A regional health service buys prosthetic hands by tender for adults who have lost the left hand below the elbow. It needs a powered five-finger hand, controlled by two muscle electrodes, that looks and closes like a hand. Users want to make a fist, pinch, hold a key and point with the index finger. A grip must hold when the current is off. The thumb must stand either beside the index finger or opposite the fingers, and stay there in a grip.

The hand is worn all day in dry surroundings. Battery and electrodes sit in the forearm socket, and their leads pass through the wrist. A prosthetist must be able to change a lead or a finger with hand tools and no soldering.

The maker is a small precision-engineering workshop. It can make only small, simple moulds itself, and one fitter builds each hand.

| Need | Target or limit |
|---|---|
| Hands a year | 150 |
| Wrist joint to middle fingertip | 200 mm at most |
| Palm width without thumb | 85 mm at most |
| Finger width | 15 mm at most |
| Mass with wrist, without battery | 490 g at most |
| Open hand to fist | 1.2 s at most |
| Load moved by a fingertip / the thumb* | 0.45 kg / 1.1 kg |
| Load held at rest on any fingertip, in any pose, and on the thumb* | 49 N each |
| Push on the palm pad | 200 N |
| Thumb's swing round the palm | 60° or more |
| Wrist turn | 150° or more each way; holds 1 N m |
| Supply | 7.4 V, 6 A at most |
| Socket ring | 48.2 mm bore, 2 mm thick; four radial M4 screws at 90°, 6.2 mm from its end |

*Loads press on the pad, 10 mm from the tip.

**Design reasoning**

## What 49 N does to a finger

The middle finger is the worst case. I make it 33 mm from knuckle to middle joint and 48 mm from there to the tip. The middle joint has to curl with the knuckle, because one drive per finger is all the mass allows. Near straight it turns about 1.45° for each degree of knuckle. The load therefore acts on 71 + 1.45 × 38 = 126 mm, and the knuckle must hold 49 N × 126 mm = 6.2 N m. Moving 0.45 kg takes only 4.41 N × 126 mm = 0.56 N m. Holding is eleven times harder than moving, so the drive should lock by itself and leave the motor small.

## Where five motors fit

One motor for all fingers would be lighter, but the index could not point while the others close. Each finger gets its own.

A 12 mm gear motor is 31 mm long. With some 11 mm for a worm it needs 42 mm, and the proximal segment has 33. The finger motors therefore lie in the palm, in barrels 14 mm wide at the fingers' 17 mm pitch. That fills the palm's width, so the thumb carries its own motor. A sixth motor to swing the thumb round the palm would add about 19 g, so the user swings it by hand.

## A screw that locks and still lets go

A worm wheel of 9 mm radius at the knuckle would see 6.2 N m / 9 mm = 690 N on its teeth. A lead screw spreads the load over seven turns of thread. It pulls a bronze nut, and a short link turns a 7 mm crank on the finger. The nut travels 9.8 mm for 90° of knuckle.

An M3 screw of 0.5 mm pitch needs 19.7 turns. At the motor's 960 rpm that is 1.23 s, which is too slow. A two-start M3 has a lead angle of 6.8° and no longer locks at a friction of 0.1. The 4-40 UNC thread, 0.635 mm pitch, needs 15.5 turns or 0.97 s. Its lead angle of 4.75° lies below the friction angle of 6.6°.

The motor's 55 N mm gives 2π × 55 × 0.41 / 0.635 = 223 N. On the crank's 5.3 mm, less 20% for guide and pins, that is 0.95 N m straight. Shut, the crank's lever is 4.05 mm and leaves 0.72 N m, where 0.29 is needed.

At rest the screw is pulled by 6.17 N m / 5.3 mm, about 1,160 N. Its thread core of 3.3 mm² carries 350 MPa, with bending on top, so it is 420 steel hardened to 48 HRC. A thrust ball bearing rated at about 2,200 N takes the pull. Two disc springs under its seat soften the closing stop, and above 350 N the seat lands on a step of the housing. A tongue in a slot turns the screw, so no thrust reaches the gearbox.

In the straight finger the fork's heel rests on the housing, and a push on the pad bypasses the screw.

## Slim joints from steel strip

A finger 15 mm wide leaves about 9 mm for its skeleton. Two 1.2 mm side plates of hard-rolled 301 carry the middle joint. A 2 mm rod crosses from the back of the knuckle to the pad side and curls the tip from 6° to 100°. A torsion spring keeps the play of the pins on one side. Pins are hardened and ground. Link, rod and core are nickel plated, so that no hinge runs bare stainless on stainless.

## The thumb: a worm that walks

The thumb's worm rolls round a fixed sector of a 30-tooth wheel. The motor's 78 N mm × 30 × 0.41 gives 0.96 N m, and 1.1 kg needs 0.79. With 49 N on the pad the teeth carry 49 × 73 / 9 = 397 N, so worm and sector are case-hardened.

Disc springs clamp the thumb's base, with a dry phenolic lining on each side, between the swivel block and a washer. 590 N × 0.3 × 7.6 mm gives 1.3 N m of friction, and I estimate that a grip asks 0.7. One M3 screw holds the thumb's base. It can't stop the base from turning, so a tenon is caught between wrist flange and frame.

## A frame under the covers

Printed covers alone would have to carry every finger load to the wrist. Instead, one milled 7075 frame runs from flange to knuckles. Its two ribs, 14 mm deep, slim to 2.6 mm to pass between barrels that stand 3 mm apart. With 200 N at the front of the palm pad, midway between them, they see up to about 56 MPa, beside the board's tapped holes. The palm cover stands on these ribs and on the drive housings.

## A wrist that turns and carries leads

An acetal ring is squeezed between flange and cup by a 370 N disc spring. At a friction of 0.2 and a mean radius of 24 mm it holds 1.8 N m, and a shim sets it. The leads run through the hollow spigot in a plastic liner. A pin stops the turn at 174° each way, so they never wind up.

## Making 150 a year

Nine cover shapes would need nine large tools for 150 to 600 shots a year each, so covers are printed in tough resin and painted. Under the pads they are 0.9 mm thick or more. The black pads are pressed in small moulds, which the workshop can make. Load-bearing metal is turned or milled from bar, and flat parts are laser cut from strip, with their pin holes reamed.

Motors, bearings, disc springs, dowels, clips and connectors are bought.

## Leads and board

One board of 29.5 × 59 mm, plus a tab, lies on the backs of the ribs, with its sockets facing the back cover. It limits each motor to 1 A. All five together must be held to 4.8 A, because five times 1 A and the electronics' 0.15 A would overload its 5 A fuse; that common limit isn't in the model yet. The thumb's lead has a loose bow for both its motions and is tied to the board. Behind the lid's grommet a cable tie takes any tug on the outer leads.

## Building and mending

Each finger is built as a unit with its drive. Flange and frame come first, then fingers, board, palm cover and thumb. The cup and its friction parts follow. The leads are threaded from the rear and plugged in before the back cover closes. To change a finger, the fitter takes off the back cover, the thumb with its plug and cable tie, and the palm cover, then undoes two screws and one plug.

## Check against the brief

- **Volume:** to be checked; the tooling is jigs and small moulds, but the hours to machine and build a hand are still to be timed.
- **Length, palm, finger width:** met at about 178, 75 and 13.5 mm.
- **Mass:** missed. Cup 92, palm 273, fingers 123 and thumb 55 g make an estimated 543 g. At least 53 g must come out before the hand is offered, plus what the manual release named below adds. It must come first from the wrist cup, wrist flange and palm frame, which must still bear the 200 N push and the 49 N loads.
- **Closing time:** 0.97 s at 960 rpm, for an empty hand; to be timed with the controller's slowing at the ends. At that speed 55 N mm would take 5.5 W, and the motor is rated at 3.5, so it closes more slowly under load.
- **Moving loads:** met by calculation, 0.95 N m against 0.56 at the finger and 0.96 against 0.79 at the thumb.
- **49 N at rest:** to be tested. Letting go of it takes about 45 N mm plus bearing friction, against 61 at 1 A. A dry thread could stick. The thumb's teeth touch almost at a point.
- **200 N on the palm:** to be tested. The wrist spring resists 370 N × 26 mm = 9.6 N m, so a push more than about 45 mm ahead of the flange opens the joint until the bush takes over. At the pad's front, 200 N × 90 mm = 18 N m leaves up to about 8.4 N m to a bush 6 mm long. Its edge pressure must be worked out, and the bush lengthened if that is too high.
- **Thumb swing:** met, 70°. Its hold in a grip is to be tested, and the friction must be reset after wear.
- **Wrist:** 174° each way, met; the holding torque is to be tested.
- **Supply:** met, 4 × 0.9 + 0.7 = 4.3 A rated for the motors, and 5 × 1 + 0.15 = 5.15 A at most as drawn, against 6 A. That is too much for the board's 5 A fuse. The common limit of 4.8 A must be added before release; it makes 4.95 A at most, just within the fuse.
- **Socket ring:** met; the cup is 48 mm across with four M4 threads.
- **Grips and service:** met by separate drives, the swivel and plugs.
- **Grip with the power off:** to be tested. Screws and worm lock at a friction of 0.1, and grease may lower it. Below about 0.07 the screws slip, and below 0.08 the worm; a drive that does so needs a brake.

I accept one more weakness, as the hand is worn in dry surroundings: there are no seals, and the palm is open toward the fingers. A second stays open. A hard knock on the back of a straight fingertip loads the screw in compression, and 49 N there is the most it should get. The health service must say what knock a finger has to survive; the brief doesn't.

A third I can't accept. A closed hand has no manual release, so the controller must open it before the battery runs out, and after a blown fuse or a board failure it stays locked on a handrail or on someone's fingers. Before any hand is built for a user, each finger drive needs a release that the user's other hand can work under load, without current or tools. The thumb's worm locks too, so it needs the same unless a trial shows that swinging the thumb aside frees a finger caught against the palm. The model doesn't have these changes yet: it still lacks any manual release, and the 53 g hasn't been taken out of it.

design.py (build123d, millimetres) builds the pieces and their assembly, and ends with product, the parts list, where each made piece names the folder of its shop programs. Its other words: bodies: what moves as one, the first standing still; joins: how the copies of a body hold; joints: a tree, each at 0 in the pose drawn; after: joints that move first; holds_by: the pair that keeps a setting, or hand, or load; lifted: off the floor for this move; flexible: thin and springy; stops: copies that meet at the end of a range; loops: pins that close a linkage; couples: gears, screws, belts and cables; springs: their two ends; cables: drawn only; order: each copy with the way it comes from, and how far; show: about six seconds of the product at work; stands: false if it is held, hung or bolted down; mounted: what a wall, door or bench holds; part_of: the larger machine; yearly: how many are made in a year; spec: the ratings, loads, sizes and flows of such a product; drives: what moves each axis; tools: tool points with their payload; tolerances: datums, sizes and fits that matter, by piece. Part 1 of 3:

FILE: design.py
"""Five-finger myoelectric hand, left: four lead-screw fingers, a worm-driven thumb on a hand-set swivel, a friction wrist."""
import functools
import math
from bisect import bisect
from itertools import accumulate

from build123d import *

# The hand's own frame: x from the flange's front face to the fingertips, y toward the thumb, z out of the palm.

# ---- pose
KNUCKLE_POSE, THUMB_POSE, SWIVEL_POSE, CUP_POSE = 53, 11, 45, 6
KNUCKLE_RANGE, THUMB_RANGE, SWIVEL_RANGE, WRIST_RANGE = (-10, 80), (0, 60), (20, 90), (-174, 174)

# ---- fits
DOWEL, DOWEL_HOLE, DOWEL_RUN = 2.02, 2, 2.07  # oversize dowels are pressed into H7 holes, and turn in the larger ones
SHAFT_PLAY, SIDE_PLAY, PRINT_PLAY, SEAM_PLAY, LEAD_IN, INSIDE_R = 0.04, 0.1, 0.15, 0.03, 0.3, 2.1
CLEAR = {1.6: 1.8, 2: 2.2, 3: 3.2}  # clearance holes, fine series
PITCH = {1.6: 0.35, 2: 0.4, 3: 0.5, 4: 0.7}
SUNK_HEAD = {1.6: 3, 2: 3.8, 3: 5.5}  # ISO 7046
PAN_HEAD = {2: (4, 1.6), 4: (8, 3.1)}  # ISO 7045: across, high

# ---- wrist
FLANGE_D, FLANGE_T, BOSS_D, BOSS_T = 53, 2.5, 47, 5
SPIGOT_D, CABLE_BORE, PILOT_D, PILOT_T = 16, 8.6, 12, 1.5
RING_D, RING_BORE, RING_T, RING_PILOT = 52.4, 43.5, 0.8, 0.5
CUP_D, CUP_L, LIP_T = 48, 25.3, 2  # the socket's ring, 2 thick, is bored 48.2 and takes four M4 screws
CUP_BORE, CUP_WALL, BUSH_D = 35, 6, 18
CUP_RELIEF_D, CUP_RELIEF_X = 43, (-21.8, -14.8)  # the wall is thick only where it is tapped
CUP_X = -FLANGE_T - RING_T
SOCKET_SCREW_X, SOCKET_SCREW_ANGLES = -11.5, (45, 135, 225, 315)
STOP_R, STOP_ANGLE, STOP_GROOVE, STOP_DEPTH = 18.5, 45, 3, 2.4
WASHER_D, WASHER_BORE, WASHER_T = 32, 18, 1.5
WRIST_SPRING, WRIST_SQUEEZE = (31.5, 16.3, 0.8, 1.85), 0.25  # outside, inside, thick, free height; 370 N gives 2 N m of friction
SHIM_T = 0.5  # picked from 0.2 to 0.8 at assembly to set that friction
SPIGOT_END = CUP_X - CUP_WALL - WASHER_T - WRIST_SPRING[3] + WRIST_SQUEEZE - SHIM_T
RETAINER_D, RETAINER_T, RETAINER_PCD, RETAINER_ANGLES = 22, 3, 12.4, (45, 135, 225, 315)
LID_T, LID_EDGE, LID_PILOT, LID_RECESS, LID_PANEL = 2, 1.5, 2, 33, 1.5
LID_SCREW_R, LID_SCREW_ANGLES, LID_SCREW_SEAT, LID_SCREW_SINK = 20, (5, 125, 245), 4.4, 0.6
LID_TAP_L, FLANGE_TAP_L, HEAD_SUNK = 5.5, 6.5, 0.2
COVER_SCREW_X, COVER_SCREW_ANGLES = 2.6, (0, 85, 180, 275)
LINER_BORE, LINER_MOUTH, LINER_NOSE, LINER_COLLAR = 7.2, 8.6, 10, 2  # the leads' board plugs pass through
LINER_PROUD, LINER_FLARE, LEAD_BEND_IN = 0.6, (7.7, 1.2), 3  # past the retainer; the flare: across, long; how far inside it the leads begin to bend
GROMMET_Y, GROMMET_HOLE, GROMMET_BORE, GROMMET_LIP, GROMMET_SLEEVE = 11, 8, 5, (10.5, 1.2), (8, 6, 6.5)  # lip: across, thick; sleeve: root, tip, long
TIE, TIE_HEAD = (1, 2.5), (5, 3.6, 4.7)
CORES, MOTOR_LEAD = {"battery": (2, 1.5), "open": (3, 1), "close": (3, 1)}, 2.2  # flat leads of AWG 20 and 28: cores, across; six of AWG 28 in a sleeve

# ---- palm frame: a heel on the flange, two ribs between the motors, and a plate under the finger drives
HEEL_X, HEEL_CORNER, HEEL_TOP = (BOSS_T, 14), -16, 6.5
KERB_Y, KERB_TOP = (-6, 8), 10.5  # the thumb base lies against it
RABBET_W, RABBET_LEAD, TENON_H, TENON_PLAY = 2.7, 0.5, 2.5, 0.05  # the base's tenon is caught between the flange and a rabbet in the heel, so the base can't turn on its screw
RABBET_X, RABBET_FLOOR, TENON_T = HEEL_X[0] + RABBET_W, HEEL_TOP - TENON_H - SIDE_PLAY, RABBET_W - TENON_PLAY
HEEL_SCREWS, BASE_TAP_L = [(-11.5, 3), (8, -9.5), (-11.5, -9.5)], 8.5  # y, z
RIBS_Y, RIB_Z, RIB_W, RIB_WAIST, RIB_END = (-19, 15), (-14, 0), (4.4, 2.6), (45.5, 49), 73.5
RIB_RELIEF = (45.5, 61.5, 0.5)  # the ribs stand clear of the board under its bridges: from, to, deep
PLATE_X, PLATE_Y, PLATE_TOP, PLATE_T, FRAME_R = (63.5, 84.5), (-31, 27), -12.5, 3, 3.1

# ---- board. It lies on the ribs' backs with its sockets toward the back cover, so its own y points to the little finger
BOARD_X, BOARD_Y, BOARD_T, BOARD_CORNER = (33, 62.5), (-27, 32), 1, 1.5
BOARD_SCREWS, BOARD_TAP_L = [(35.7, -y) for y in RIBS_Y], 6.5
BOARD_TAB, TIE_X = (27, 4), 28.8  # its end and width; the thumb's lead is tied to it
LEADS_OVER = 4.9  # the height at which the wrist's leads pass the motors' sockets
MOTOR_SOCKET_X, MOTOR_SOCKETS = 44.5, {"index": -18, "middle": -8, "thumb": 2, "ring": 12, "little": 22}
INPUT_X, INPUT_SOCKETS = 56.8, {"open": -10.7, "battery": -2, "close": 9}
MOTOR_SOCKET, BATTERY_SOCKET, ELECTRODE_SOCKET, PLUG_OUT = (4.2, 8, 2.9), (7.6, 8, 2.4), (4.2, 5, 2.9), 1.5  # long, wide, high

# ---- palm skin. Rows: x, y0, y1, z0, z1, fullness above and below, widest line, floor and rim of the thumb's hollow
PALM = [(0, -26.5, 26.5, -26.5, 26.5, 2, 2, 0, 44, 8), (5, -26.6, 26.6, -26.2, 26.1, 2, 2, 0, 34, 8),
        (10, -27.2, 26.9, -25.6, 24.9, 2.1, 2.1, -0.3, 16, 7), (16, -29.5, 27.7, -24.8, 22.6, 2.4, 2.3, -1, 5, 4.5),
        (22, -33.8, 30, -24, 20.2, 2.8, 2.7, -1.6, 3.2, 3), (28, -36.8, 32.6, -23.3, 17.9, 3.3, 3.1, -2, 3, 3.2),
        (35, -38.5, 34.3, -22.8, 15.6, 3.9, 3.5, -2, 3, 4.5), (45, -39.4, 35, -22, 13.3, 4.4, 4, -2, 3, 7.5),
        (52, -39.7, 35.2, -21.5, 12.3, 4.5, 4.3, -2, 3.6, 11), (57, -39.7, 35.2, -21.2, 11.8, 4.5, 4.5, -2, 6, 15),
        (62, -39.7, 35.2, -20.9, 11.4, 4.5, 4.6, -2, 13, 20), (70, -39.5, 35, -20.4, 10.8, 4.5, 4.8, -2, 30, 22),
        (82, -38.6, 34.2, -19.5, 9.8, 4.5, 5, -2, 40, 22), (96, -36.4, 32.2, -16.8, 8.4, 4.5, 5, -2, 40, 22)]
HOLLOW_RUN, HOLLOW_RISE, PALM_WALL, SEAM_Z = 12, 14, 1.8, -6
PALM_FRONT, FRONT_KNEE, FRONT_LEAN = [(83.6, -42), (89.2, 5), (83.9, 38)], 2, 4
WINDOW = [(8, 22, 3.5), (8.4, 16.8, 3.8), (11.7, 12.6, 4.6), (17, 12.3, 6), (24, 14, 4), (29, 18.5, 3.5), (29, 22, 3.5)]
WINDOW_SIDE, WINDOW_SILL = (4.5, 24), 4
PALM_PAD = [(20.7, -21.5), (23.5, -28), (31, -32.3), (44, -34), (60, -34.4), (75, -34), (81.5, -32), (84.3, -26), (86.3, -12),
            (87.2, 2), (86.8, 15), (84.8, 24.5), (80.5, 29.3), (72, 30.2), (66.5, 28), (63.3, 21), (60.5, 13), (56, 5), (50, -0.5),
            (41, -5), (31.5, -9), (23.5, -14)]
PAD_PROUD, PAD_SUNK, PALM_BLEND, DISTAL_BLEND, THUMB_BLEND = 0.3, 0.8, 0.5, 0.6, 0.8
PAD_WALL, PAD_BACKING = 2, [(17, -41), (95, -41), (95, 37), (61, 37), (55, 11), (46, 2), (17, -9)]  # the wall under the pad, and its outline
BACKING_Z, BACKING_SHORT = 5.5, 1  # its lower edge, and how far it ends inside the front edge
PALM_RIB_T, PALM_RIB_ROOT, OVER_MOTORS = 1.6, 1.3, 3
LONG_RIBS = [(RIBS_Y[0], 15, 76, RIB_Z[1]), (-2, 31, 80, OVER_MOTORS), (RIBS_Y[1], 40, 77, RIB_Z[1])]  # y, from, to, foot
CROSS_RIBS, GUIDE_RIBS_X = [(31, 9), (44, 14), (57, 24)], (69.5, 80)  # x and the end toward the thumb; those that stand on the drive housings
COVER_POSTS, COVER_POST_D, INSERT_D, INSERT_L = [(77, -19), (78, 15)], 5.8, 3, 4

# ---- fingers: the knuckle's x and y, and the distal cover
FINGERS = {"index": (92.5, 23.5, "Medium"), "middle": (94, 6.5, "Long"), "ring": (93.5, -10.5, "Medium"), "little": (91.5, -27.5, "Short")}
KNUCKLE_Z, PROXIMAL_L = -4.5, 33
DISTAL = {"Long": (48, 26), "Medium": (42.5, 23), "Short": (37.5, 20)}  # length, pad
# A finger's own frame: x along it from the joint, z toward its pad.
CHANNEL_W, CHEEKS_W, CHEEK_R, KNUCKLE_PIN, MIDDLE_PIN = 5.3, 9.3, 3.6, 3.5, 2.5
CRANK_R, CRANK_ANGLE, CRANK_BOSS, CRANK_ROOT, CRANK_EYE, EYE_R, BARREL_R = 7, 64, 2.6, (11, 7.4, -4.5), 2.25, 2, 2.3
CRANK_PIN, CRANK_HOLE, CRANK_RUN, LINK_L = 2.52, 2.5, 2.57, 16.2
ROD_ROOT, ROD_TIP, MIDDLE_OPEN, NOSE_R = (2.8, -4.8), (3.2, 4), 6, 2.2
ROD_T, ROD_W, ROD_BENDS = 2, 2.6, [(18.5, -1.8), (29.3, 0.95)]
SLOT_W = ROD_T + 2 * SIDE_PLAY
PLATE_GAP, SIDE_PLATE_T, PLATE_END_R = 6.6, 1.2, 3.4
PLATES_W = PLATE_GAP + 2 * SIDE_PLATE_T
PLATE_PIN_L = 10  # the tongue's dowels stand out of the plates by more than their chamfers
FORK_HUB_R, FORK_HUB_W, CHEEK_PLAY = 2.7, CHANNEL_W - 0.15, 0.3
LINK_GAP, LINK_FLOOR, LINK_FLOOR_ANGLE = CHANNEL_W + SIDE_PLAY, 2.8, 100  # between the fork's ears; its floor: how far from the hinge, and which way
TONGUE_R, TONGUE_PINS, TONGUE_SLOT, PLATE_NOSE_R, PLATE_SEAT_FLANKS = 2, [(8.4, 0.2), (13.6, 0.9)], 0.2, 2.1, (-35, 25)
SPACER_AT, SPACER_D, SPACER_PILOT = (25, -4), 3, (2.4, 1)  # the pilot's diameter and length
CORE_R, CORE_END, CORE_TANG, CORE_NECKS, SPRING_SLOT, SPRING_FLOOR, ROD_FLOOR = 3.2, 16, (-3.2, 2.4), (7.6, (-1.1, 5.25)), 4.9, 2.85, 6.3
HORN_R, HORN_ANGLE, HORN_ROOM = 0.6, -15, (6.8, -5.8)  # the room's radius and floor
SPRING_WIRE, SPRING_R, SPRING_PITCH, SPRING_TURNS, SPRING_LEGS, SPRING_PRELOAD = 0.5, 2.4, 0.51, 8, (11, 4.8), 70
SPRING_HOLE, SPRING_SLEEVE = (0.8, SPRING_R - 0.1, -2, 2.4), (4.1, 2.55, SPRING_SLOT - 2 * SIDE_PLAY)  # the short leg's hole: across, off the axis, y, deep; outside, bore, long
PIN_HEAD = {KNUCKLE_PIN: (6.5, 1.2), MIDDLE_PIN: (4.5, 1)}
CLIPS = {KNUCKLE_PIN: (2.3, 6, 0.6), MIDDLE_PIN: (1.9, 4.5, 0.5)}  # DIN 6799: groove, outside, thick
PIN_GRIP = {KNUCKLE_PIN: CHEEKS_W, MIDDLE_PIN: PLATES_W}
PIN_TAIL = 0.7

# ---- finger drive
SCREW_Z, CROSSHEAD_Z, SCREW_TIP, SCREW_RELIEF = -1, 4.3, -3.8, (-21, -19.9)
SCREW_D, SCREW_PITCH = 2.845, 0.635  # No. 4-40 UNC: at a lead angle of 4.75 degrees it locks itself, and is still undone with little torque
HOUSING_FLOOR, GUIDE_TOP, HOUSING_END, HOUSING_SCREWS = -8, 9.3, -42, (-13, -20)
BARREL_W, BARREL_Z, BARREL_STEP, MOTOR_SCREW_X = 14, (-9, 5.9), -33.5, -38.5
CHANNEL_FLOOR, CHANNEL_STEP, CHANNEL_R, ROD_SLOT_X = -4, (-1.6, -3.1), 1.3, 0.4
GUIDE_ROOF, GUIDE_PLAY, OVERRUN, WALL_T, SCREW_WAY = 6.7, 0.06, 0.3, 1, 3.3
GUIDE_W, GUIDE_FRONT, POST_LEAN = 10.6, -6, 1.7  # the guide is wider than the cheeks as far as this x, and the posts under its roof thicken upward
NUT_W, NUT_EAR, NUT_EAR_R, NUT_TOE, NUT_TOP, NUT_THREAD_L, NUT_WAY, NUT_GAP = 10, 2.2, 0.9, 8.4, 1.3, 5, 3.2, 5.5
NUT_HEEL, NUT_HEEL_R, NOTCH_IN, NOTCH_TOP = 0.8, 0.2, 0.4, -0.1  # the heel stands out behind the nut; how far the guide's floor runs on into the wall, and the z from which the wall is full
THRUST, THRUST_PILOT = (6, 12, 4.5, 1.3), 3.5  # thrust ball bearing F6-12M: bore, outside, wide, each washer; the length of its pilot
OVERLOAD_SPRING, OVERLOAD_BORE, OVERLOAD_GAP = (10, 5.2, 0.5, 0.75), 10.2, 0.4  # two in series let the bearing's seat down on its step at 350 N
OVERLOAD_GUIDE = (5, 0.85)  # the screw centres them: across, how far into them
COLLAR_D, COLLAR_T, COUPLING_D, COUPLING_L = 11.2, 1.5, 6, 0.8
COUPLING_SLOT, SHAFT_TONGUE = (3.9, 1.7, 2.5), 1.5  # long, wide, deep; the shaft's flats
PUSH_WASHER, END_FLOAT = (11, 6.2, 1), 0.2  # outside, inside, thick; the return spring takes up the screw's float
CIRCLIP_T, CIRCLIP_GROOVE, CIRCLIP_BACK, CIRCLIP_LUG, CIRCLIP_HOLE, CIRCLIP_GAP = 1, (12.5, 1.1), 1.7, 3.4, 1.5, 3.6  # DIN 472, 12 x 1
FINGER_MOTOR, FINGER_ENCODER, FINGER_SHAFT = (12, 31), (8, 3), (3, 3.5)  # across, long

# ---- finger skins. Rows: x, y0, y1, z0, z1, fullness above and below, widest line
PROXIMAL = [(3, -6.5, 6.5, -8.7, 5.3, 3.6, 3.6, -1.5), (13, -6.3, 6.3, -8.5, 5.3, 3.6, 3.6, -1.5), (20, -6.1, 6.1, -8.1, 6.3, 3.6, 3.6, -1),
            (26, -6.2, 6.2, -7.9, 7.1, 3.6, 3.6, -0.6), (36, -6.3, 6.3, -7.3, 7.1, 3.4, 2.8, -0.5)]
PROXIMAL_ENDS = [(5, -11, 0), (33.7, -11, 0), (32.7, -4.8, 1), (30.6, -0.6, -1.2), (28, 1.8, 1), (24.9, 7.6, 0), (24.9, 10, 0), (13.3, 10, 0), (7, 0, 2)]
PROXIMAL_PAD = [(12.9, 1.6, 2.6), (20.4, 0.9, 3.8)]  # its corners toward the knuckle and toward the tip: x, y, radius
PROXIMAL_PAD_FLOOR = [(10, 4.45), (14, 4.4), (20, 5.2), (25, 6)]
FRAME_ROOM = [(0, -4.7), (6, -4.7), (25, -6.1), (27, -5.9), (37, -5.2), (37, 8), (25.9, 8), (25.9, 3), (10.8, 3), (9.6, 3.25), (8.6, 3.75), (7.6, 4.6), (6.8, 6), (0, 6)]
ROD_WAY = [(0, -7.3), (12, -7.2), (24, -6.4), (37, -5.6), (37, 7), (26.5, 6), (23, 4.2), (20, 3), (0, 3)]
DISTAL_START = [(0.5, -12), (0.7, -7), (1.7, -3.6), (3.5, 0), (5.8, 3), (9, 6.2), (13, 12)]
# Rows: share of the length, half width, z0, z1, fullness above and below
DISTAL_ROWS = [(-0.03, 6.8, -7.5, 6.2, 2.4, 3.2), (0.08, 6.7, -7.2, 6.2, 2.4, 3.1), (0.33, 5.7, -5.7, 5.4, 2.4, 2.7), (0.56, 6, -5.7, 5.5, 2.4, 2.5),
               (1, 5.55, -5.2, 5.3, 2.3, 2.4)]
TIP_BEND, TIP_DOME, SIDE_SCREW_Y = 0.15, 10, 5.6
ARCH_WALL, ARCH_END = 1.1, 10  # the cover's root is a thin arch over the joint
TIP_HOLLOW = (2.1, 12, -1.4, 1.5)  # it lightens the finger: radius at the core; its end: short of the tip, z, radius
TIP_BED_HEEL, TIP_BED_TOE = [(-1.5, 8), (0, 5.7), (2.5, 4.3), (7, 3.3)], [(-5, 1.3), (2, -0.1)]

# ---- thumb. Its own frame: x along the motor from the hinge, z toward its pads
SWIVEL_Y, SWIVEL_Z, THUMB_HINGE = 18.5, 14, (29.5, -1.5)
BASE_X, BASE_R, BASE_TAB, BASE_SCREW, BASE_SPOT = HEEL_X, 5.5, 17, (10.3, 11.3), 6
TENON_AT = (RIBS_Y[1] - SWIVEL_Y, HEEL_TOP - TENON_H / 2 - SWIVEL_Z)  # where its thickness is gauged
SWIVEL_D, SPRING_POCKET, LINING, SWIVEL_WASHER_T = 6, (9.2, 6), (9.1, 6.1, 0.5), 1.5  # the lining: outside, inside, thick
SWIVEL_SPRING, SWIVEL_NEST, SWIVEL_SQUEEZE = (8, 4.2, 0.4, 0.6), 3, 0.14  # two nests of three, face to face, are set to about 590 N
SWIVEL_HEAD, SWIVEL_SHOULDER, SWIVEL_THREAD = (8, 1), (4, 2.5), (3, 10)  # the adjusting screw: across, long
SWIVEL_TAKE_UP, LOCK_X = 0.5, 17  # the way left to that screw, and where a set screw locks it
SWIVEL_X, WASHER_X = BASE_X[1] + LINING[2], BASE_X[0] + SPRING_POCKET[1] - LINING[2] - SWIVEL_WASHER_T
SWIVEL_HEAD_X = WASHER_X - 2 * (SWIVEL_SPRING[3] + (SWIVEL_NEST - 1) * SWIVEL_SPRING[2] - SWIVEL_SQUEEZE)
SPIGOT_X = WASHER_X + SWIVEL_TAKE_UP
SPIGOT_FLATS, SWIVEL_STOP_R, SWIVEL_STOP_ANGLE, SWIVEL_SLOT = (4.6, 1.6), 5.6, 110, (2.2, 1.7)  # across, long; wide, deep
SWIVEL_W, SWIVEL_HEEL, SWIVEL_LUG_R, SWIVEL_BACK, FORK_W, FORK_X, FILM_T = 10, (-4.2, 7.6), 2, (23, 6.6, -3), 9, 25, 0.1
SWIVEL_PIN_L, SWIVEL_PIN_OUT = 3.4, 1.9  # the stop pin's hole, and how far the pin stands out
MODULE, WHEEL_TEETH, WHEEL_W, WORM_D, BACKLASH = 0.6, 30, 5, 7, 0.04
TEETH_CASE = 0.18  # worm and sector are case-hardened so deep
WHEEL_R = MODULE * WHEEL_TEETH / 2
WORM_Z, WORM_LEAD = -(WHEEL_R + WORM_D / 2), math.pi * MODULE
HELIX = math.degrees(math.atan(MODULE / WORM_D))
SECTOR_ARC, SECTOR_PIN, THUMB_PIN, HUB_R = (-22, 107), (-6.1, 1.5), 3, 3.6
WORM_X, WORM_BEVEL, WORM_SCREW = (-1.9, 2.8, 5.4, 9.2), 0.7, (2, 3)  # tip, end of the teeth, hub's two faces; the set screw
WORM_THRUST = (3, 8, 3.5, 1)  # thrust ball bearing F3-8M
FRAME_W, FRAME_GAP_X, THUMB_MOTOR_X, FRAME_END, FRAME_SCREW_X = 14, 12.7, 15.2, 22, 18.5
BRIDGE_X, BRIDGE_R, BRIDGE_TOP, CHEEK_LOW = (-4.4, -2.4), 3.6, WORM_Z + 2.6, WORM_Z + 1  # the round end that carries the worm's tip
FORK_END, WORM_ROOM, WORM_ROOM_R, THUMB_STOP, STOP_FACE = 11, (8, 2), 1.6, -1, (1.6, 4.2)  # the room's end and depth
WORM_BUSH, WORM_BUSH_FLANGE, WORM_BUSH_SEAT = (4, 2), (5, 0.4), (5.2, 0.5)  # across, long
THUMB_MOTOR, THUMB_SHAFT, THUMB_FLAT = (12, 35), (3, 19.5), (6.3, 9)
SHELL_SCREW, SHELL_SCREW_Y, THUMB_WALL = (2.2, -4.8), 11, 1.7
FRAME_TOP, RIB_T, TIP_WALL = WORM_Z + 8.5, 2.4, 2.6
TIP_SCREW, TIP_SCREW_Y, TIP_BOSS, MOTOR_RIB_X, MOTOR_RIB_GAP, TIP_RIBS_X = (53.5, -15), 8.4, 5.8, 37, 0.5, (53.5, 63, 72)
PEGS, PEG, PEG_BOSS, PEG_SLOT, TIP_SCREW_HOLE = [(63, -18), (72, -9)], (2, 2.5), 4.6, 2.9, 2.6  # x, z; across, long; the far peg lies in a slot
LEAD_GROOVE, LEAD_GROOVE_X, LEAD_GRIP = (7.8, -14.6), (9, 26), 0.1  # y, z; from, to
THUMB = [(-9, -11, 11, -18.3, 9.3, 2.7, 2.4, -4.5), (0, -11.4, 11.4, -20, 9.6, 2.7, 2.4, -5), (8, -11.4, 11.4, -21.5, 8.6, 2.7, 2.5, -6.4),
         (15, -11.1, 11.1, -22.4, 6.2, 2.7, 2.7, -8), (21, -10.5, 10.5, -22.7, 1.8, 2.7, 2.7, -10.3), (27, -9.8, 9.8, -22.8, -2.2, 2.6, 2.6, -12.4),
         (38, -9.3, 9.3, -22.8, -2.9, 2.6, 2.4, -13), (50, -8.8, 8.8, -22.8, -4.5, 2.5, 2.4, -13.6), (62, -8.8, 8.8, -22.4, -3.1, 2.3, 2.4, -14),
         (69, -8.6, 8.6, -21.9, -2.8, 2.2, 2.4, -14.3), (83, -8.2, 8.2, -21.5, -3.4, 2.1, 2.4, -15)]
THUMB_DOME = 10
THUMB_ROOT = [(-1.6, -25), (-2.6, -18), (-3.4, -13.5), (-6.4, -9.5), (-7.5, -4), (-6.6, 3), (-3, 12)]
THUMB_PADS = {"Thumb middle pad": [(26.5, 3), (28.5, -5), (33, -8.8), (40, -9.8), (45.5, -8.6), (49.5, -4.5), (51, 3)],
              "Thumb tip pad": [(53, 3), (54, -7), (57, -12.6), (62, -14.3), (69, -13.3), (76, -14), (82, -17.6), (86, -21)]}


# ---------------------------------------------------------------- outlines and skins
def polar(r, angle, about=(0, 0)):
    return about[0] + r * math.cos(math.radians(angle)), about[1] + r * math.sin(math.radians(angle))


def turned(point, angle):
    return polar(math.hypot(*point), math.degrees(math.atan2(point[1], point[0])) + angle)


def clock(r, angle):
    """y and z of a place on a circle round the wrist, turned from the palm's side toward the little finger."""
    return polar(r, 90 + angle)


def wrap(circles):
    """The face inside a band laid anticlockwise round circles (x, y, r); it passes inside those of negative r."""
    runs = []
    for (ax, ay, ar), (bx, by, br) in zip(circles, circles[1:] + circles[:1]):
        way = math.degrees(math.atan2(by - ay, bx - ax) - math.asin((br - ar) / math.hypot(bx - ax, by - ay)))
        runs.append((polar(ar, way - 90, (ax, ay)), polar(br, way - 90, (bx, by)), way))
    edges = []
    for (x, y, r), (_, end, way_in), (start, stop, way_out) in zip(circles, runs[-1:] + runs[:-1], runs):
        if r:
            swing = (way_out - way_in) % 360 if r > 0 else -((way_in - way_out) % 360)
            edges.append(Edge.make_three_point_arc(end, polar(r, way_in - 90 + swing / 2, (x, y)), start))
        edges.append(Edge.make_line(start, stop))
    return Face(Wire(edges))


def polygon(points):
    return Face(Wire.make_polygon(points))


def curved(points, *corners):
    """The face between a smooth curve and straight sides that lead from its end back to its start."""
    path = [points[-1], *corners, points[0]]
    return Face(Wire([Edge.make_spline([Vector(p) for p in points]), *(Edge.make_line(a, b) for a, b in zip(path, path[1:]))]))


def slab(face, width, y=0):
    """A side view (x, z) drawn out across y."""
    return Solid.extrude(Pos(0, y + width / 2, 0) * (Plane.XZ * face), (0, -width, 0))


def beyond(distance, angle, reach=30):
    """The half plane behind a straight floor that lies at that distance from the origin, in that direction."""
    return polygon([turned(p, angle) for p in ((distance, -reach), (distance, reach), (-reach, reach), (-reach, -reach))])


def section(x, y0, y1, z0, z1, n_up, n_down, mid, floor=None, rim=None):
    """A rounded outline across x. With floor and rim, the thumb's hollow is blended into its upper half."""
    y, half, edges = (y0 + y1) / 2, (y1 - y0) / 2, []
    for high, power in ((z1 - mid, n_up), (z0 - mid, n_down)):
        count = 12 if floor is None else 40 if high > 0 else 16
        turns = [k * math.pi / 400 for k in range(401)]
        fine = [Vector(x, y + half * math.copysign(abs(math.cos(t)) ** (2 / power), math.cos(t)), mid + (high * math.sin(t) ** (2 / power) if 0 < k < 400 else 0)) for k, t in enumerate(turns)]
        run = [0, *accumulate((b - a).length for a, b in zip(fine, fine[1:]))]
        spots = [(bisect(run, s := run[-1] * k / count) - 1, s) for k in range(1, count)]
        points = [fine[i] + (fine[i + 1] - fine[i]) * ((s - run[i]) / (run[i + 1] - run[i])) for i, s in spots]
        if floor is not None and high > 0:
            hollow = [floor - mid + HOLLOW_RISE * max(0, 1 + (rim - p.Y) / HOLLOW_RUN) ** 2.5 for p in points]
            points = [Vector(x, p.Y, mid + ((p.Z - mid) ** -7 + h ** -7) ** (-1 / 7)) for p, h in zip(points, hollow)]
        ways = [Vector(0, 0, way * high).normalized() * (run[-1] / count) for way in (1, -1)]
        edges.append(Edge.make_spline([fine[0], *points, fine[-1]], ways, parameters=list(range(count + 1)), scale=False))
    return Wire(edges)


def even(rows, count):
    """Rows at even steps, on curves that pass through the given ones and never overshoot them."""
    steps = [math.hypot(b[0] - a[0], max(abs(v - u) for u, v in zip(a[1:5], b[1:5]))) for a, b in zip(rows, rows[1:])]
    rates = [[(v - u) / h for u, v in zip(a, b)] for a, b, h in zip(rows, rows[1:], steps)]
    slopes = [rates[0], *([2 * p * q / (p + q) if p * q > 0 else 0 for p, q in zip(a, b)] for a, b in zip(rates, rates[1:])), rates[-1]]
    out = []
    for i in range(count):
        s, k = i * sum(steps) / (count - 1), 0
        while k < len(steps) - 1 and s > steps[k]:
            s, k = s - steps[k], k + 1
        t, h = s / steps[k], steps[k]
        out.append([(1 + 2 * t) * (1 - t) ** 2 * a + t * (1 - t) ** 2 * h * p + t * t * (3 - 2 * t) * b + t * t * (t - 1) * h * q for a, b, p, q in zip(rows[k], rows[k + 1], slopes[k], slopes[k + 1])])
    return out


def skin(rows, wall=0, dome=0, count=20, rise=lambda x: 0):
    """A smooth solid through the rows, less a wall all round; dome closes its far end over that length, and rise bends it."""
    def inward(k, i):
        a, b = rows[max(k - 1, 0)], rows[min(k + 1, len(rows) - 1)]
        return wall * min(math.hypot(1, (b[i] - a[i]) / (b[0] - a[0])), 2.2)
    rows = [[r[0], r[1] + inward(k, 1), r[2] - inward(k, 2), r[3] + inward(k, 3), r[4] - inward(k, 4), *r[5:8],
             *([r[8] - inward(k, 8), r[9] - inward(k, 9)] if len(r) > 8 else [])] for k, r in enumerate(rows)]
    if dome:
        x, y0, y1, z0, z1, n_up, n_down, mid = rows.pop()
        for f in (1, 0.99, 0.97, 0.93, 0.87, 0.8, 0.7, 0.6, 0.5, 0.4, 0.3, 0.2, 0.12):
            rows.append([x - wall - (dome - wall) * (1 - math.sqrt(1 - f * f)), y0 * f, y1 * f, mid + (z0 - mid) * f, mid + (z1 - mid) * f, n_up, n_down, mid])
    return Solid.make_loft([Pos(0, 0, rise(r[0])) * section(*r) for r in even(rows, count)])


def trimmed(form, cutter, r):
    """A skin with one end cut off, and the new edge blended."""
    rest = (form - cutter).solid()
    return rest.fillet(r, [edge for edge in rest.edges() if max(shape.distance_to(edge @ 0.5) for shape in (cutter, form.shell())) < 0.01])


@functools.cache
def palm_skin(wall=0):
    return skin(PALM, wall, count=36)


@functools.cache
def proximal_skin(wall=0):
    return skin(PROXIMAL, wall, count=12)


@functools.cache
def thumb_skin(wall=0):
    return skin(THUMB, wall, THUMB_DOME, 32)


def distal_rise(size, x):
    """How far the fingertip's fixed bend has lifted its middle line at x."""
    length = DISTAL[size][0]
    return TIP_BEND * length * max(0, (x / length - 0.2) / 0.8) ** 1.7


@functools.cache
def distal_skin(size, wall=0):
    length = DISTAL[size][0]
    rows = [(share * length, -half, half, z0, z1, above, below, (z0 + z1) / 2) for share, half, z0, z1, above, below in DISTAL_ROWS]
    return skin(rows, wall, TIP_DOME, 28, lambda x: distal_rise(size, x))


# ---------------------------------------------------------------- the finger's linkage
CRANK = polar(CRANK_R, CRANK_ANGLE)
TIP_ANGLE = math.degrees(math.atan2(ROD_TIP[1], ROD_TIP[0]))


def rod_tip(knuckle, middle):
    x, z = turned(ROD_TIP, middle)
    return turned((PROXIMAL_L + x, z), knuckle)


ROD_L = math.dist(ROD_ROOT, rod_tip(KNUCKLE_RANGE[0], MIDDLE_OPEN))


def middle_angle(knuckle):
    """The angle to which the coupling rod sets the middle joint."""
    x, z = turned(ROD_ROOT, -knuckle)
    span, arm = math.hypot(PROXIMAL_L - x, z), math.hypot(*ROD_TIP)
    return math.degrees(math.atan2(-z, PROXIMAL_L - x) + math.acos((ROD_L ** 2 - span ** 2 - arm ** 2) / (2 * span * arm))) - TIP_ANGLE


def crosshead_x(knuckle):
    x, z = turned(CRANK, knuckle)
    return x - math.sqrt(LINK_L ** 2 - (z - CROSSHEAD_Z) ** 2)


MIDDLE_POSE = middle_angle(KNUCKLE_POSE)
STROKE = [crosshead_x(a) for a in KNUCKLE_RANGE]

# Behind the nut, one after the other: wall, disc springs, ball bearing, the screw's collar, washer, circlip, motor
WALL_X = STROKE[1] - NUT_EAR
OVERLOAD_X = WALL_X - WALL_T
THRUST_X = OVERLOAD_X - 2 * OVERLOAD_SPRING[3]
COLLAR_X = (THRUST_X - THRUST[2] - COLLAR_T, THRUST_X - THRUST[2])
LANDING_X = THRUST_X + OVERLOAD_GAP
CIRCLIP_X = COLLAR_X[0] - END_FLOAT - PUSH_WASHER[2] - CIRCLIP_T
MOTOR_X = CIRCLIP_X - SIDE_PLAY


# ---------------------------------------------------------------- features
UP = (Align.CENTER, Align.CENTER, Align.MIN)
DOWN = (Align.CENTER, Align.CENTER, Align.MAX)


def along_x(x, y=0, z=0, way=1):
    return Plane((x, y, z), x_dir=(0, 1, 0), z_dir=(way, 0, 0))


def across(x, z, y=0, way=1):
    return Plane((x, y, z), x_dir=(1, 0, 0), z_dir=(0, way, 0))


def upright(x, y, z, way=1):
    return Plane((x, y, z), x_dir=(1, 0, 0), z_dir=(0, 0, way))


def radial(x, r, angle):
    return Plane((x, *clock(r, angle)), x_dir=(1, 0, 0), z_dir=(0, *clock(1, angle)))


def lathe_form(points):
    """The solid that a half section (x, r) sweeps round x."""
    return Solid.revolve(polygon(points), 360, Axis.X)


def bore(at, d, depth, rise=0):
    """A flat-bottomed hole below the plane, begun rise above it."""
    return Solid.make_cylinder(d / 2, depth + rise, at.offset(-depth))


def round_form(points):
    """The solid that a half section (r, z) sweeps round z."""
    return Solid.revolve(Plane.XZ * polygon(points), 360, Axis.Z)


def seat(at, d, depth):
    """A bore with a lead-in at its mouth."""
    return at * round_form([(0, -depth), (d / 2, -depth), (d / 2, -LEAD_IN), (d / 2 + LEAD_IN, 0), (0, 0)])


def sunk_hole(at, d, depth, rise=0):
    """A clearance hole, countersunk for a flush head at the plane; above it the head's way is cleared by rise."""
    r, hole, spare = SUNK_HEAD[d] / 2, CLEAR[d] / 2, 0.1 if rise else LEAD_IN
    return at * round_form([(0, -depth), (hole, -depth), (hole, hole - r), (r + spare, spare), (r + spare, rise + 0.4), (0, rise + 0.4)])


def arc_slot(r, wide, start, end):
    """The groove in which a stop pin runs from one angle to the other."""
    spare = math.degrees((wide - DOWEL) / 2 / r)
    start, end = start + spare, end - spare
    middle, tip = (start + end) / 2, lambda angle, way: polar(wide / 2, angle + way * 90, polar(r, angle))
    outer, inner = ([polar(r + side * wide / 2, angle) for angle in (start, middle, end)] for side in (1, -1))
    arcs = [outer, (outer[2], tip(end, 1), inner[2]), inner[::-1], (inner[0], tip(start, -1), outer[0])]
    return Face(Wire([Edge.make_three_point_arc(*arc) for arc in arcs]))


def pin_hole(x, z, d):
    return bore(across(x, z, 20), d, 40)


# ---------------------------------------------------------------- wrist
def flange_section():
    spigot, boss, pilot = (SPIGOT_D - SHAFT_PLAY) / 2, BOSS_D / 2, (PILOT_D - SHAFT_PLAY) / 2
    nose = BOSS_T + PILOT_T
    return [(SPIGOT_END, CABLE_BORE / 2), (nose, CABLE_BORE / 2), (nose, pilot - LEAD_IN), (nose - LEAD_IN, pilot), (BOSS_T, pilot),
            (BOSS_T, boss - 0.5), (BOSS_T - 0.5, boss), (0, boss), (0, FLANGE_D / 2), (-FLANGE_T, FLANGE_D / 2), (-FLANGE_T, spigot),
            (SPIGOT_END + LEAD_IN, spigot), (SPIGOT_END, spigot - LEAD_IN)]


def make_wrist_flange():
    with BuildPart() as flange:
        add(lathe_form(flange_section()))
        add([sunk_hole(along_x(HEAD_SUNK - FLANGE_T, y, z, -1), 3, FLANGE_T + BOSS_T) for y, z in HEEL_SCREWS], mode=Mode.SUBTRACT)
        add([bore(along_x(SPIGOT_END, *clock(RETAINER_PCD / 2, a), -1), 2, FLANGE_TAP_L) for a in RETAINER_ANGLES], mode=Mode.SUBTRACT)
        add([bore(radial(COVER_SCREW_X, BOSS_D / 2, a), 2, FLANGE_TAP_L, 1) for a in COVER_SCREW_ANGLES], mode=Mode.SUBTRACT)
        add(bore(along_x(-FLANGE_T, *clock(STOP_R, STOP_ANGLE), -1), DOWEL_HOLE, FLANGE_T + BOSS_T), mode=Mode.SUBTRACT)
    return flange.part


def cup_section():
    rear, wall, lip, r = CUP_X - CUP_L, CUP_X - CUP_WALL, CUP_X - LIP_T, CUP_D / 2
    nose, pilot = CUP_X + RING_PILOT, RING_BORE / 2 - PRINT_PLAY
    return [(rear, CUP_BORE / 2 + LEAD_IN), (rear + LEAD_IN, CUP_BORE / 2), (wall, CUP_BORE / 2), (wall, BUSH_D / 2), (nose - RING_PILOT, BUSH_D / 2), (nose, BUSH_D / 2 + RING_PILOT),
            (nose, pilot), (CUP_X, pilot), (CUP_X, FLANGE_D / 2), (lip + LEAD_IN, FLANGE_D / 2), (lip, FLANGE_D / 2 - LEAD_IN), (lip, r), (rear + LEAD_IN, r), (rear, r - LEAD_IN)]


def wrist_groove():
    return along_x(CUP_X - STOP_DEPTH) * arc_slot(STOP_R, STOP_GROOVE, *(90 + STOP_ANGLE + angle for angle in WRIST_RANGE))


def make_wrist_cup():
    with BuildPart() as cup:
        add(lathe_form(cup_section()))
        add(bore(along_x(CUP_RELIEF_X[1]), CUP_RELIEF_D, CUP_RELIEF_X[1] - CUP_RELIEF_X[0]), mode=Mode.SUBTRACT)
        add([bore(radial(SOCKET_SCREW_X, CUP_D / 2, a), 4, (CUP_D - CUP_BORE) / 2 + 1, 1) for a in SOCKET_SCREW_ANGLES], mode=Mode.SUBTRACT)
        add([bore(along_x(CUP_X - CUP_L, *clock(LID_SCREW_R, a), -1), 2, LID_TAP_L) for a in LID_SCREW_ANGLES], mode=Mode.SUBTRACT)
        extrude(wrist_groove(), STOP_DEPTH + 1, dir=(1, 0, 0), mode=Mode.SUBTRACT)
    return cup.part


def make_cup_lid():
    pilot = (CUP_BORE - SIDE_PLAY) / 2
    with BuildPart() as lid:
        with BuildSketch() as half:
            Polygon((-LID_T, 0), (LID_PANEL - LID_T, 0), (LID_PANEL - LID_T, LID_RECESS / 2), (LID_PILOT, LID_RECESS / 2), (LID_PILOT, pilot - LEAD_IN),
                    (LID_PILOT - LEAD_IN, pilot), (0, pilot), (0, CUP_D / 2), (-LID_T, CUP_D / 2), align=None)
            fillet(half.vertices().group_by(Axis.Y)[-1].sort_by(Axis.X)[0], LID_EDGE)
        revolve(axis=Axis.X)
        with Locations([along_x(-LID_T, *clock(LID_SCREW_R, a), -1) for a in LID_SCREW_ANGLES]):
            CounterBoreHole(CLEAR[2] / 2, LID_SCREW_SEAT / 2, LID_SCREW_SINK, LID_T)
        with Locations(along_x(-LID_T, GROMMET_Y, way=-1)):
            Hole(GROMMET_HOLE / 2, LID_T)
    return lid.part


def make_friction_ring():
    with BuildPart() as ring:
        with BuildSketch():
            Circle(RING_D / 2)
            Circle(RING_BORE / 2, mode=Mode.SUBTRACT)
        extrude(amount=RING_T)
    return ring.part


def make_wrist_retainer():
    """It turns in front of the leads, so its screws lie under its face."""
    with BuildPart() as retainer:
        Cylinder(RETAINER_D / 2, RETAINER_T, align=UP)
        Hole(CABLE_BORE / 2)
        chamfer(retainer.edges().group_by(Axis.Z)[-1], LEAD_IN)
        add([sunk_hole(upright(*polar(RETAINER_PCD / 2, a), RETAINER_T - HEAD_SUNK), 2, RETAINER_T) for a in RETAINER_ANGLES], mode=Mode.SUBTRACT)
    return retainer.part


def liner_section():
    rear, step, front = SPIGOT_END - RETAINER_T - LINER_PROUD, BOSS_T + PILOT_T, HEEL_X[1]
    tube, collar, nose = ((d - SIDE_PLAY) / 2 for d in (CABLE_BORE, PILOT_D, LINER_NOSE))
    hole, face = LINER_BORE / 2, step + LINER_COLLAR - SIDE_PLAY
    return [(rear, LINER_FLARE[0] / 2), (rear + LINER_FLARE[1], hole), (step + 3, hole), (front, LINER_MOUTH / 2), (front, nose - LEAD_IN), (front - LEAD_IN, nose), (face, nose),
            (face, collar), (step, collar), (step, tube), (rear + LEAD_IN, tube), (rear, tube - LEAD_IN / 2)]


def make_cable_liner():
    """Keeps the leads off the metal where they twist with the wrist; its collar is shut in between flange and frame."""
    with BuildPart() as liner:
        add(lathe_form(liner_section()))
    return liner.part


# ---------------------------------------------------------------- palm frame
def ribs_outline():
    """Heel and ribs, seen from the palm; the ribs grow slimmer where they pass between the drives' barrels."""
    (rear, front), (wide, slim), (start, waist) = HEEL_X, RIB_W, RIB_WAIST
    low, high, flank = RIBS_Y[0] - wide / 2, RIBS_Y[1] + wide / 2, [(front, wide), (start, wide), (waist, slim), (RIB_END, slim)]
    with BuildSketch() as outline:
        Polygon((rear, HEEL_CORNER), (front, low), (front, high), (rear, high), align=None)
        for y in RIBS_Y:
            Polygon(*((x, y - w / 2) for x, w in flank), *((x, y + w / 2) for x, w in flank[::-1]), align=None)
        fillet(outline.vertices().filter_by_position(Axis.X, front - 1, waist + 1), FRAME_R)
    return outline.face()


def frame_outline():
    (rear, front), (low, high) = PLATE_X, PLATE_Y
    with BuildSketch() as outline:
        add(ribs_outline())
        Polygon((rear, low), (front, low), (front, high), (rear, high), align=None)
        fillet(outline.vertices().filter_by_position(Axis.X, rear - 1, front + 1), FRAME_R)
    return outline.face()


def housing_screws():
    return [(x + dx, y) for x, y, _ in FINGERS.values() for dx in HOUSING_SCREWS]


def heel_rabbet():
    """The face on which the thumb base's tenon bears; the rabbet is open to the rear, above and toward the thumb."""
    y, z, run = KERB_Y[1] + INSIDE_R, RABBET_FLOOR + INSIDE_R, RIBS_Y[1] + RIB_W[0]
    return along_x(RABBET_X) * wrap([(*at, INSIDE_R) for at in ((y, z), (run, z), (run, z + TENON_H), (y, z + TENON_H))])

def make_palm_frame():
    """One piece from the flange to the knuckles that carries fingers and thumb, and the palm cover by its ribs."""
    under = PLATE_TOP - PLATE_T
    with BuildPart() as frame:
        extrude(Pos(0, 0, under) * frame_outline(), PLATE_T, dir=(0, 0, 1))
        extrude(Pos(0, 0, PLATE_TOP) * ribs_outline(), KERB_TOP - PLATE_TOP, dir=(0, 0, 1))
        with Locations((HEEL_X[1], 0, RIB_Z[1])):
            Box(80, 80, 20, align=(Align.MIN, Align.CENTER, Align.MIN), mode=Mode.SUBTRACT)
        with Locations((PLATE_X[0], 0, RIB_Z[0])):
            Box(80, 80, 20, align=(Align.MAX, Align.CENTER, Align.MAX), mode=Mode.SUBTRACT)
        with Locations((RIB_RELIEF[0], 0, RIB_Z[0])):
            Box(RIB_RELIEF[1] - RIB_RELIEF[0], 80, RIB_RELIEF[2], align=(Align.MIN, Align.CENTER, Align.MIN), mode=Mode.SUBTRACT)
        with Locations((0, KERB_Y[0] - 20, HEEL_TOP), (0, KERB_Y[1] + 20, HEEL_TOP)):
            Box(40, 40, 20, align=UP, mode=Mode.SUBTRACT)
        extrude(heel_rabbet(), RABBET_W, dir=(-1, 0, 0), mode=Mode.SUBTRACT)
        chamfer(frame.edges().filter_by(Axis.Z).sort_by_distance((RABBET_X, SWIVEL_Y, HEEL_TOP))[0], RABBET_LEAD)
        rear, thick = along_x(HEEL_X[0], way=-1), HEEL_X[1] - HEEL_X[0]
        add([bore(rear, LINER_NOSE, thick + 1), seat(rear, PILOT_D, PILOT_T + LINER_COLLAR)], mode=Mode.SUBTRACT)
        add([bore(along_x(HEEL_X[0], y, z, -1), 3, thick + 1) for y, z in HEEL_SCREWS], mode=Mode.SUBTRACT)
        add(bore(upright(*BASE_SCREW, HEEL_TOP), 3, BASE_TAP_L), mode=Mode.SUBTRACT)
        add([bore(upright(x, -y, RIB_Z[0], -1), 2, BOARD_TAP_L) for x, y in BOARD_SCREWS], mode=Mode.SUBTRACT)
        add([sunk_hole(upright(x, y, under, -1), 2, PLATE_T + 1) for x, y in housing_screws()], mode=Mode.SUBTRACT)
        add([bore(upright(x, y, PLATE_TOP), CLEAR[2], PLATE_T) for x, y in COVER_POSTS], mode=Mode.SUBTRACT)
    return frame.part


def board_outline():
    (rear, front), (low, high), (tail, wide), y = BOARD_X, BOARD_Y, BOARD_TAB, MOTOR_SOCKETS["thumb"]
    with BuildSketch() as outline:
        Polygon((rear, low), (front, low), (front, high), (rear, high), (rear, y + wide / 2), (tail, y + wide / 2), (tail, y - wide / 2), (rear, y - wide / 2), align=None)
        fillet(outline.vertices(), BOARD_CORNER)
    return outline.face()


def make_control_board():
    with BuildPart() as board:
        with BuildSketch():
            add(board_outline())
            with Locations(BOARD_SCREWS):
                Circle(CLEAR[2] / 2, mode=Mode.SUBTRACT)
        extrude(amount=BOARD_T)
    return board.part


# ---------------------------------------------------------------- palm covers
def palm_patch():
    """The palm pad's outline, drawn up through the palm."""
    return Solid.extrude(Pos(0, 0, 2) * Face(Wire([Edge.make_spline([Vector(p) for p in PALM_PAD], periodic=True)])), (0, 0, 30))


def palm_pad_bed():
    return Pos(0, 0, -PAD_SUNK) * palm_skin()


def back_screw_z(x, y):
    """Where a head lies just under the back's skin."""
    return min(p.Z for p, _ in palm_skin().find_intersection_points(Axis((x, y, 0), (0, 0, 1)))) + 0.4


def palm_front():
    """What lies beyond the covers' front edge, seen from the palm."""
    a, b, c = PALM_FRONT
    return Face(Wire([Edge.make_three_point_arc(a, b, c), *Wire.make_polygon([c, (120, c[1]), (120, a[1]), a], close=False).edges()]))


@functools.cache
def palm_shell():
    """Both covers as one: a sleeve that sits on the flange's boss and is open toward the fingers."""
    front = Pos(0, 0, FRONT_KNEE) * palm_front()
    with BuildPart() as shell:
        add(trimmed(palm_skin(), Solid.extrude(front, (0, 0, 30)) + Solid.extrude(front, (FRONT_LEAN, 0, -24)), PALM_BLEND))
        add(palm_skin(PALM_WALL).split(along_x(BOSS_T + 0.2)), mode=Mode.SUBTRACT)
        add(bore(along_x(BOSS_T + 1), BOSS_D + 2 * PRINT_PLAY, BOSS_T + 2), mode=Mode.SUBTRACT)
        add([sunk_hole(radial(COVER_SCREW_X, FLANGE_D / 2 - 0.3, a), 2, 4, 1) for a in COVER_SCREW_ANGLES], mode=Mode.SUBTRACT)
    return shell.part


def palm_backing():
    """A full wall under the pad, on a grid of ribs that stand on the frame's ribs and on the four drive housings."""
    with BuildPart() as backing:
        extrude(Pos(0, 0, BACKING_Z) * (polygon(PAD_BACKING) - Pos(-BACKING_SHORT, 0) * palm_front()), 30, dir=(0, 0, 1))
        add(palm_skin(PAD_SUNK + PAD_WALL), mode=Mode.SUBTRACT)
        for y, start, end, foot in LONG_RIBS:
            with Locations(((start + end) / 2, y, foot)):
                Box(end - start, PALM_RIB_T, 30, align=UP)
        for x, end, foot in [*((*rib, OVER_MOTORS) for rib in CROSS_RIBS), *((x, 38, KNUCKLE_Z + GUIDE_TOP) for x in GUIDE_RIBS_X)]:
            with Locations((x, end, foot)):
                Box(PALM_RIB_T, 80, 30, align=(Align.CENTER, Align.MAX, Align.MIN))
        add(palm_skin(PALM_RIB_ROOT), mode=Mode.INTERSECT)
    return backing.part


def make_palm_cover():
    with BuildPart() as cover:
        add(palm_shell())
        split(bisect_by=Plane.XY.offset(SEAM_Z))
        add(palm_backing())
        Box(2 * BOSS_T + 2, BOSS_D + 2 * PRINT_PLAY + 0.2, -SEAM_Z + 1, align=DOWN, mode=Mode.SUBTRACT)  # the ring goes straight down over the boss
        for x, y in COVER_POSTS:
            add(bore(upright(x, y, 20), COVER_POST_D, 20 - PLATE_TOP) & (Pos(0, 0, -1.2) * palm_skin()))
            add(bore(upright(x, y, PLATE_TOP, -1), INSERT_D, INSERT_L), mode=Mode.SUBTRACT)
            add(bore(upright(x, y, PLATE_TOP, -1), CLEAR[2], INSERT_L + 3), mode=Mode.SUBTRACT)
        extrude(Pos(0, 0, -1) * wrap(WINDOW), 40, dir=(0, 0, 1), mode=Mode.SUBTRACT)
        side = wrap([(WINDOW_SIDE[0] + 1.5, WINDOW_SILL + 1.5, 1.5), (WINDOW_SIDE[1] + 4, WINDOW_SILL, 0), (WINDOW_SIDE[1] + 4, 30, 0), (WINDOW_SIDE[0], 30, 0)])
        add(slab(side, 20, 27), mode=Mode.SUBTRACT)
        add(palm_patch() - palm_pad_bed(), mode=Mode.SUBTRACT)
    return cover.part


def make_back_cover():
    with BuildPart() as cover:
        add(palm_shell())
        split(bisect_by=Plane.XY.offset(SEAM_Z), keep=Keep.BOTTOM)
        for x, y in COVER_POSTS:
            add(bore(upright(x, y, PLATE_TOP - PLATE_T), COVER_POST_D + 1, 10) & (Pos(0, 0, 1) * palm_skin()))
            add(sunk_hole(upright(x, y, back_screw_z(x, y), -1), 2, 6, 2), mode=Mode.SUBTRACT)
    return cover.part


def make_palm_pad():
    with BuildPart() as pad:
        add(palm_patch())
        add(Pos(0, 0, PAD_PROUD) * palm_skin(), mode=Mode.INTERSECT)
        add(palm_pad_bed(), mode=Mode.SUBTRACT)
    return pad.part


# ---------------------------------------------------------------- finger drive
def housing_outline():
    low, high = BARREL_Z
    crank_way, room = polar(CRANK_R, CRANK_ANGLE + KNUCKLE_RANGE[1]), CRANK_BOSS + 0.25
    return wrap([(HOUSING_END, low, 0), (BARREL_STEP - 2.5, low + 1, 1), (BARREL_STEP, HOUSING_FLOOR - INSIDE_R, -INSIDE_R), (0.6, HOUSING_FLOOR + 2, 2), (*ROD_ROOT, NOSE_R),
                 (5.7, -1.5, -INSIDE_R), (0, 0, CHEEK_R), (*crank_way, -room), (crank_way[0] - room - 0.6 + POST_LEAN, GUIDE_TOP - 0.6, 0.6),
                 (OVERLOAD_X, GUIDE_TOP - 1, 1), (OVERLOAD_X - 4, high + INSIDE_R, -INSIDE_R), (HOUSING_END, high, 0)])


def crosshead_guide():
    """A window through both cheeks, whose floor and roof guide the nut and whose ends stop it; toward open the finger's own stops meet first.
    The nut's heel runs into a notch at the foot of the wall."""
    front, r = STROKE[0] + OVERRUN + NUT_EAR, CHANNEL_R
    return wrap([(WALL_X - NOTCH_IN, CHANNEL_FLOOR + r, r), (front, CHANNEL_FLOOR + r, r), (front + r, CHANNEL_FLOOR + 3 * r, -r), (front - r, GUIDE_ROOF - r, r),
                 (WALL_X + r, GUIDE_ROOF - r, r), (WALL_X - r, NOTCH_TOP, -r)])


def housing_pockets():
    """Floors, seen from above: the gap for the fork's hub and the link, and the channel for the nut's toe."""
    step_x, step_z = CHANNEL_STEP
    return [Pos((start + end) / 2, 0, floor) * RectangleRounded(end - start, CHANNEL_W, CHANNEL_R, mode=Mode.PRIVATE).face()
            for floor, start, end in ((step_z, WALL_X, 10), (CHANNEL_FLOOR, STROKE[0] - 2, step_x))]


def make_drive_housing():
    """One seat for motor and thrust bearing, the wall, the nut's guide and the knuckle's two cheeks in one; their noses stop the straight finger."""
    pockets = housing_pockets()
    with BuildPart() as housing:
        add(slab(housing_outline(), BARREL_W))
        with Locations([(x, side * (width / 2 + 2), 0) for x, width in ((WALL_X, GUIDE_W), (GUIDE_FRONT, CHEEKS_W)) for side in (1, -1)]):
            Box(40, 4, 30, align=(Align.MIN, Align.CENTER, Align.CENTER), mode=Mode.SUBTRACT)
        add(slab(crosshead_guide(), BARREL_W), mode=Mode.SUBTRACT)
        for floor in pockets:
            extrude(floor, 20, dir=(0, 0, 1), mode=Mode.SUBTRACT)
        with Locations((ROD_SLOT_X, 0, 0)):
            Box(10, SLOT_W, 20, align=(Align.MIN, Align.CENTER, Align.CENTER), mode=Mode.SUBTRACT)
        rear = along_x(HOUSING_END, 0, SCREW_Z, -1)
        add(seat(rear, FINGER_MOTOR[0], LANDING_X - HOUSING_END), mode=Mode.SUBTRACT)
        add([bore(rear, d, end - HOUSING_END) for d, end in ((OVERLOAD_BORE, OVERLOAD_X), (SCREW_WAY, WALL_X + 1))], mode=Mode.SUBTRACT)
        add(bore(along_x(CIRCLIP_X, 0, SCREW_Z, -1), *CIRCLIP_GROOVE), mode=Mode.SUBTRACT)
        add([pin_hole(0, 0, KNUCKLE_PIN), pin_hole(*ROD_ROOT, DOWEL_HOLE)], mode=Mode.SUBTRACT)
        add([bore(upright(x, 0, HOUSING_FLOOR, -1), 2, CHANNEL_FLOOR - HOUSING_FLOOR + 0.5) for x in HOUSING_SCREWS], mode=Mode.SUBTRACT)
        add(bore(upright(MOTOR_SCREW_X, 0, BARREL_Z[0], -1), 3, 4), mode=Mode.SUBTRACT)
    return housing.part


def lead_screw_section():
    """All of the pull goes from the collar through the ball bearing. Its seat, which doesn't turn, lies on the disc springs and over 350 N on a step of the housing.
    A push goes from the collar's back through a washer into the circlip, and none reaches the motor."""
    (rear, front), (a, b), r, stem = COLLAR_X, SCREW_RELIEF, SCREW_D / 2, (SCREW_D - 0.02) / 2
    end, neck, nose, pilot = rear - COUPLING_L, r - 0.62 * SCREW_PITCH, front + THRUST_PILOT, (THRUST[0] - 0.02) / 2
    guide, reach = OVERLOAD_GUIDE[0] / 2, THRUST_X + OVERLOAD_GUIDE[1]
    return [(end, 0), (SCREW_TIP, 0), (SCREW_TIP, neck), (SCREW_TIP - r + neck, r), (b, r), (b, neck), (a, neck), (a, stem), (reach, stem), (reach, guide), (nose, guide),
            (nose - pilot + guide, pilot), (front, pilot), (front, COLLAR_D / 2), (rear, COLLAR_D / 2), (rear, COUPLING_D / 2), (end + 0.2, COUPLING_D / 2), (end, COUPLING_D / 2 - 0.2)]


def coupling_slot():
    """Its floor. The shaft's tongue only turns the screw, which floats between bearing and nut."""
    long, wide, deep = COUPLING_SLOT
    return along_x(COLLAR_X[0] - COUPLING_L + deep) * SlotOverall(long, wide, mode=Mode.PRIVATE).face()


def make_lead_screw():
    slot = coupling_slot()
    with BuildPart() as screw:
        add(lathe_form(lead_screw_section()))
        extrude(slot, COUPLING_SLOT[2], dir=(-1, 0, 0), mode=Mode.SUBTRACT)
    return screw.part


def nut_outline():
    """Round the crosshead pin. The link tips the nut: its ears bear on the roof, and on the floor its toe in a pull and its heel in a push, which spares the screw."""
    low, top, toe, r = CHANNEL_FLOOR + GUIDE_PLAY / 2 - CROSSHEAD_Z, GUIDE_ROOF - GUIDE_PLAY / 2 - CROSSHEAD_Z, NUT_TOP - CROSSHEAD_Z, CHANNEL_R
    return wrap([(NUT_HEEL_R - NUT_EAR - NUT_HEEL, low + NUT_HEEL_R, NUT_HEEL_R), (NUT_TOE - 0.5, low + 0.5, 0.5), (NUT_TOE, toe, 0), (NUT_EAR + INSIDE_R, toe + INSIDE_R, -INSIDE_R),
                 (NUT_EAR - NUT_EAR_R, top - NUT_EAR_R, NUT_EAR_R), (r - NUT_EAR, top - r, r), (-NUT_EAR - INSIDE_R, NOTCH_TOP - CROSSHEAD_Z, -INSIDE_R)])


def make_slider_nut():
    side, rear = (CHANNEL_W - SIDE_PLAY) / 2, along_x(-NUT_EAR, 0, SCREW_Z - CROSSHEAD_Z, -1)
    with BuildPart() as nut:
        add(slab(nut_outline(), NUT_W))
        add([slab(beyond(-NUT_EAR, 180), 4, y) for y in (side + 2, -side - 2)], mode=Mode.SUBTRACT)
        add(slab(beyond(CROSSHEAD_Z - NUT_TOP, 270), NUT_GAP), mode=Mode.SUBTRACT)
        add(pin_hole(0, 0, DOWEL_HOLE), mode=Mode.SUBTRACT)
        add([bore(rear, NUT_WAY, NUT_EAR + NUT_TOE - NUT_THREAD_L, NUT_HEEL), bore(rear, SCREW_D, 20)], mode=Mode.SUBTRACT)
    return nut.part


def link_outline():
    return wrap([(0, 0, EYE_R), (LINK_L, 0, CRANK_EYE)])
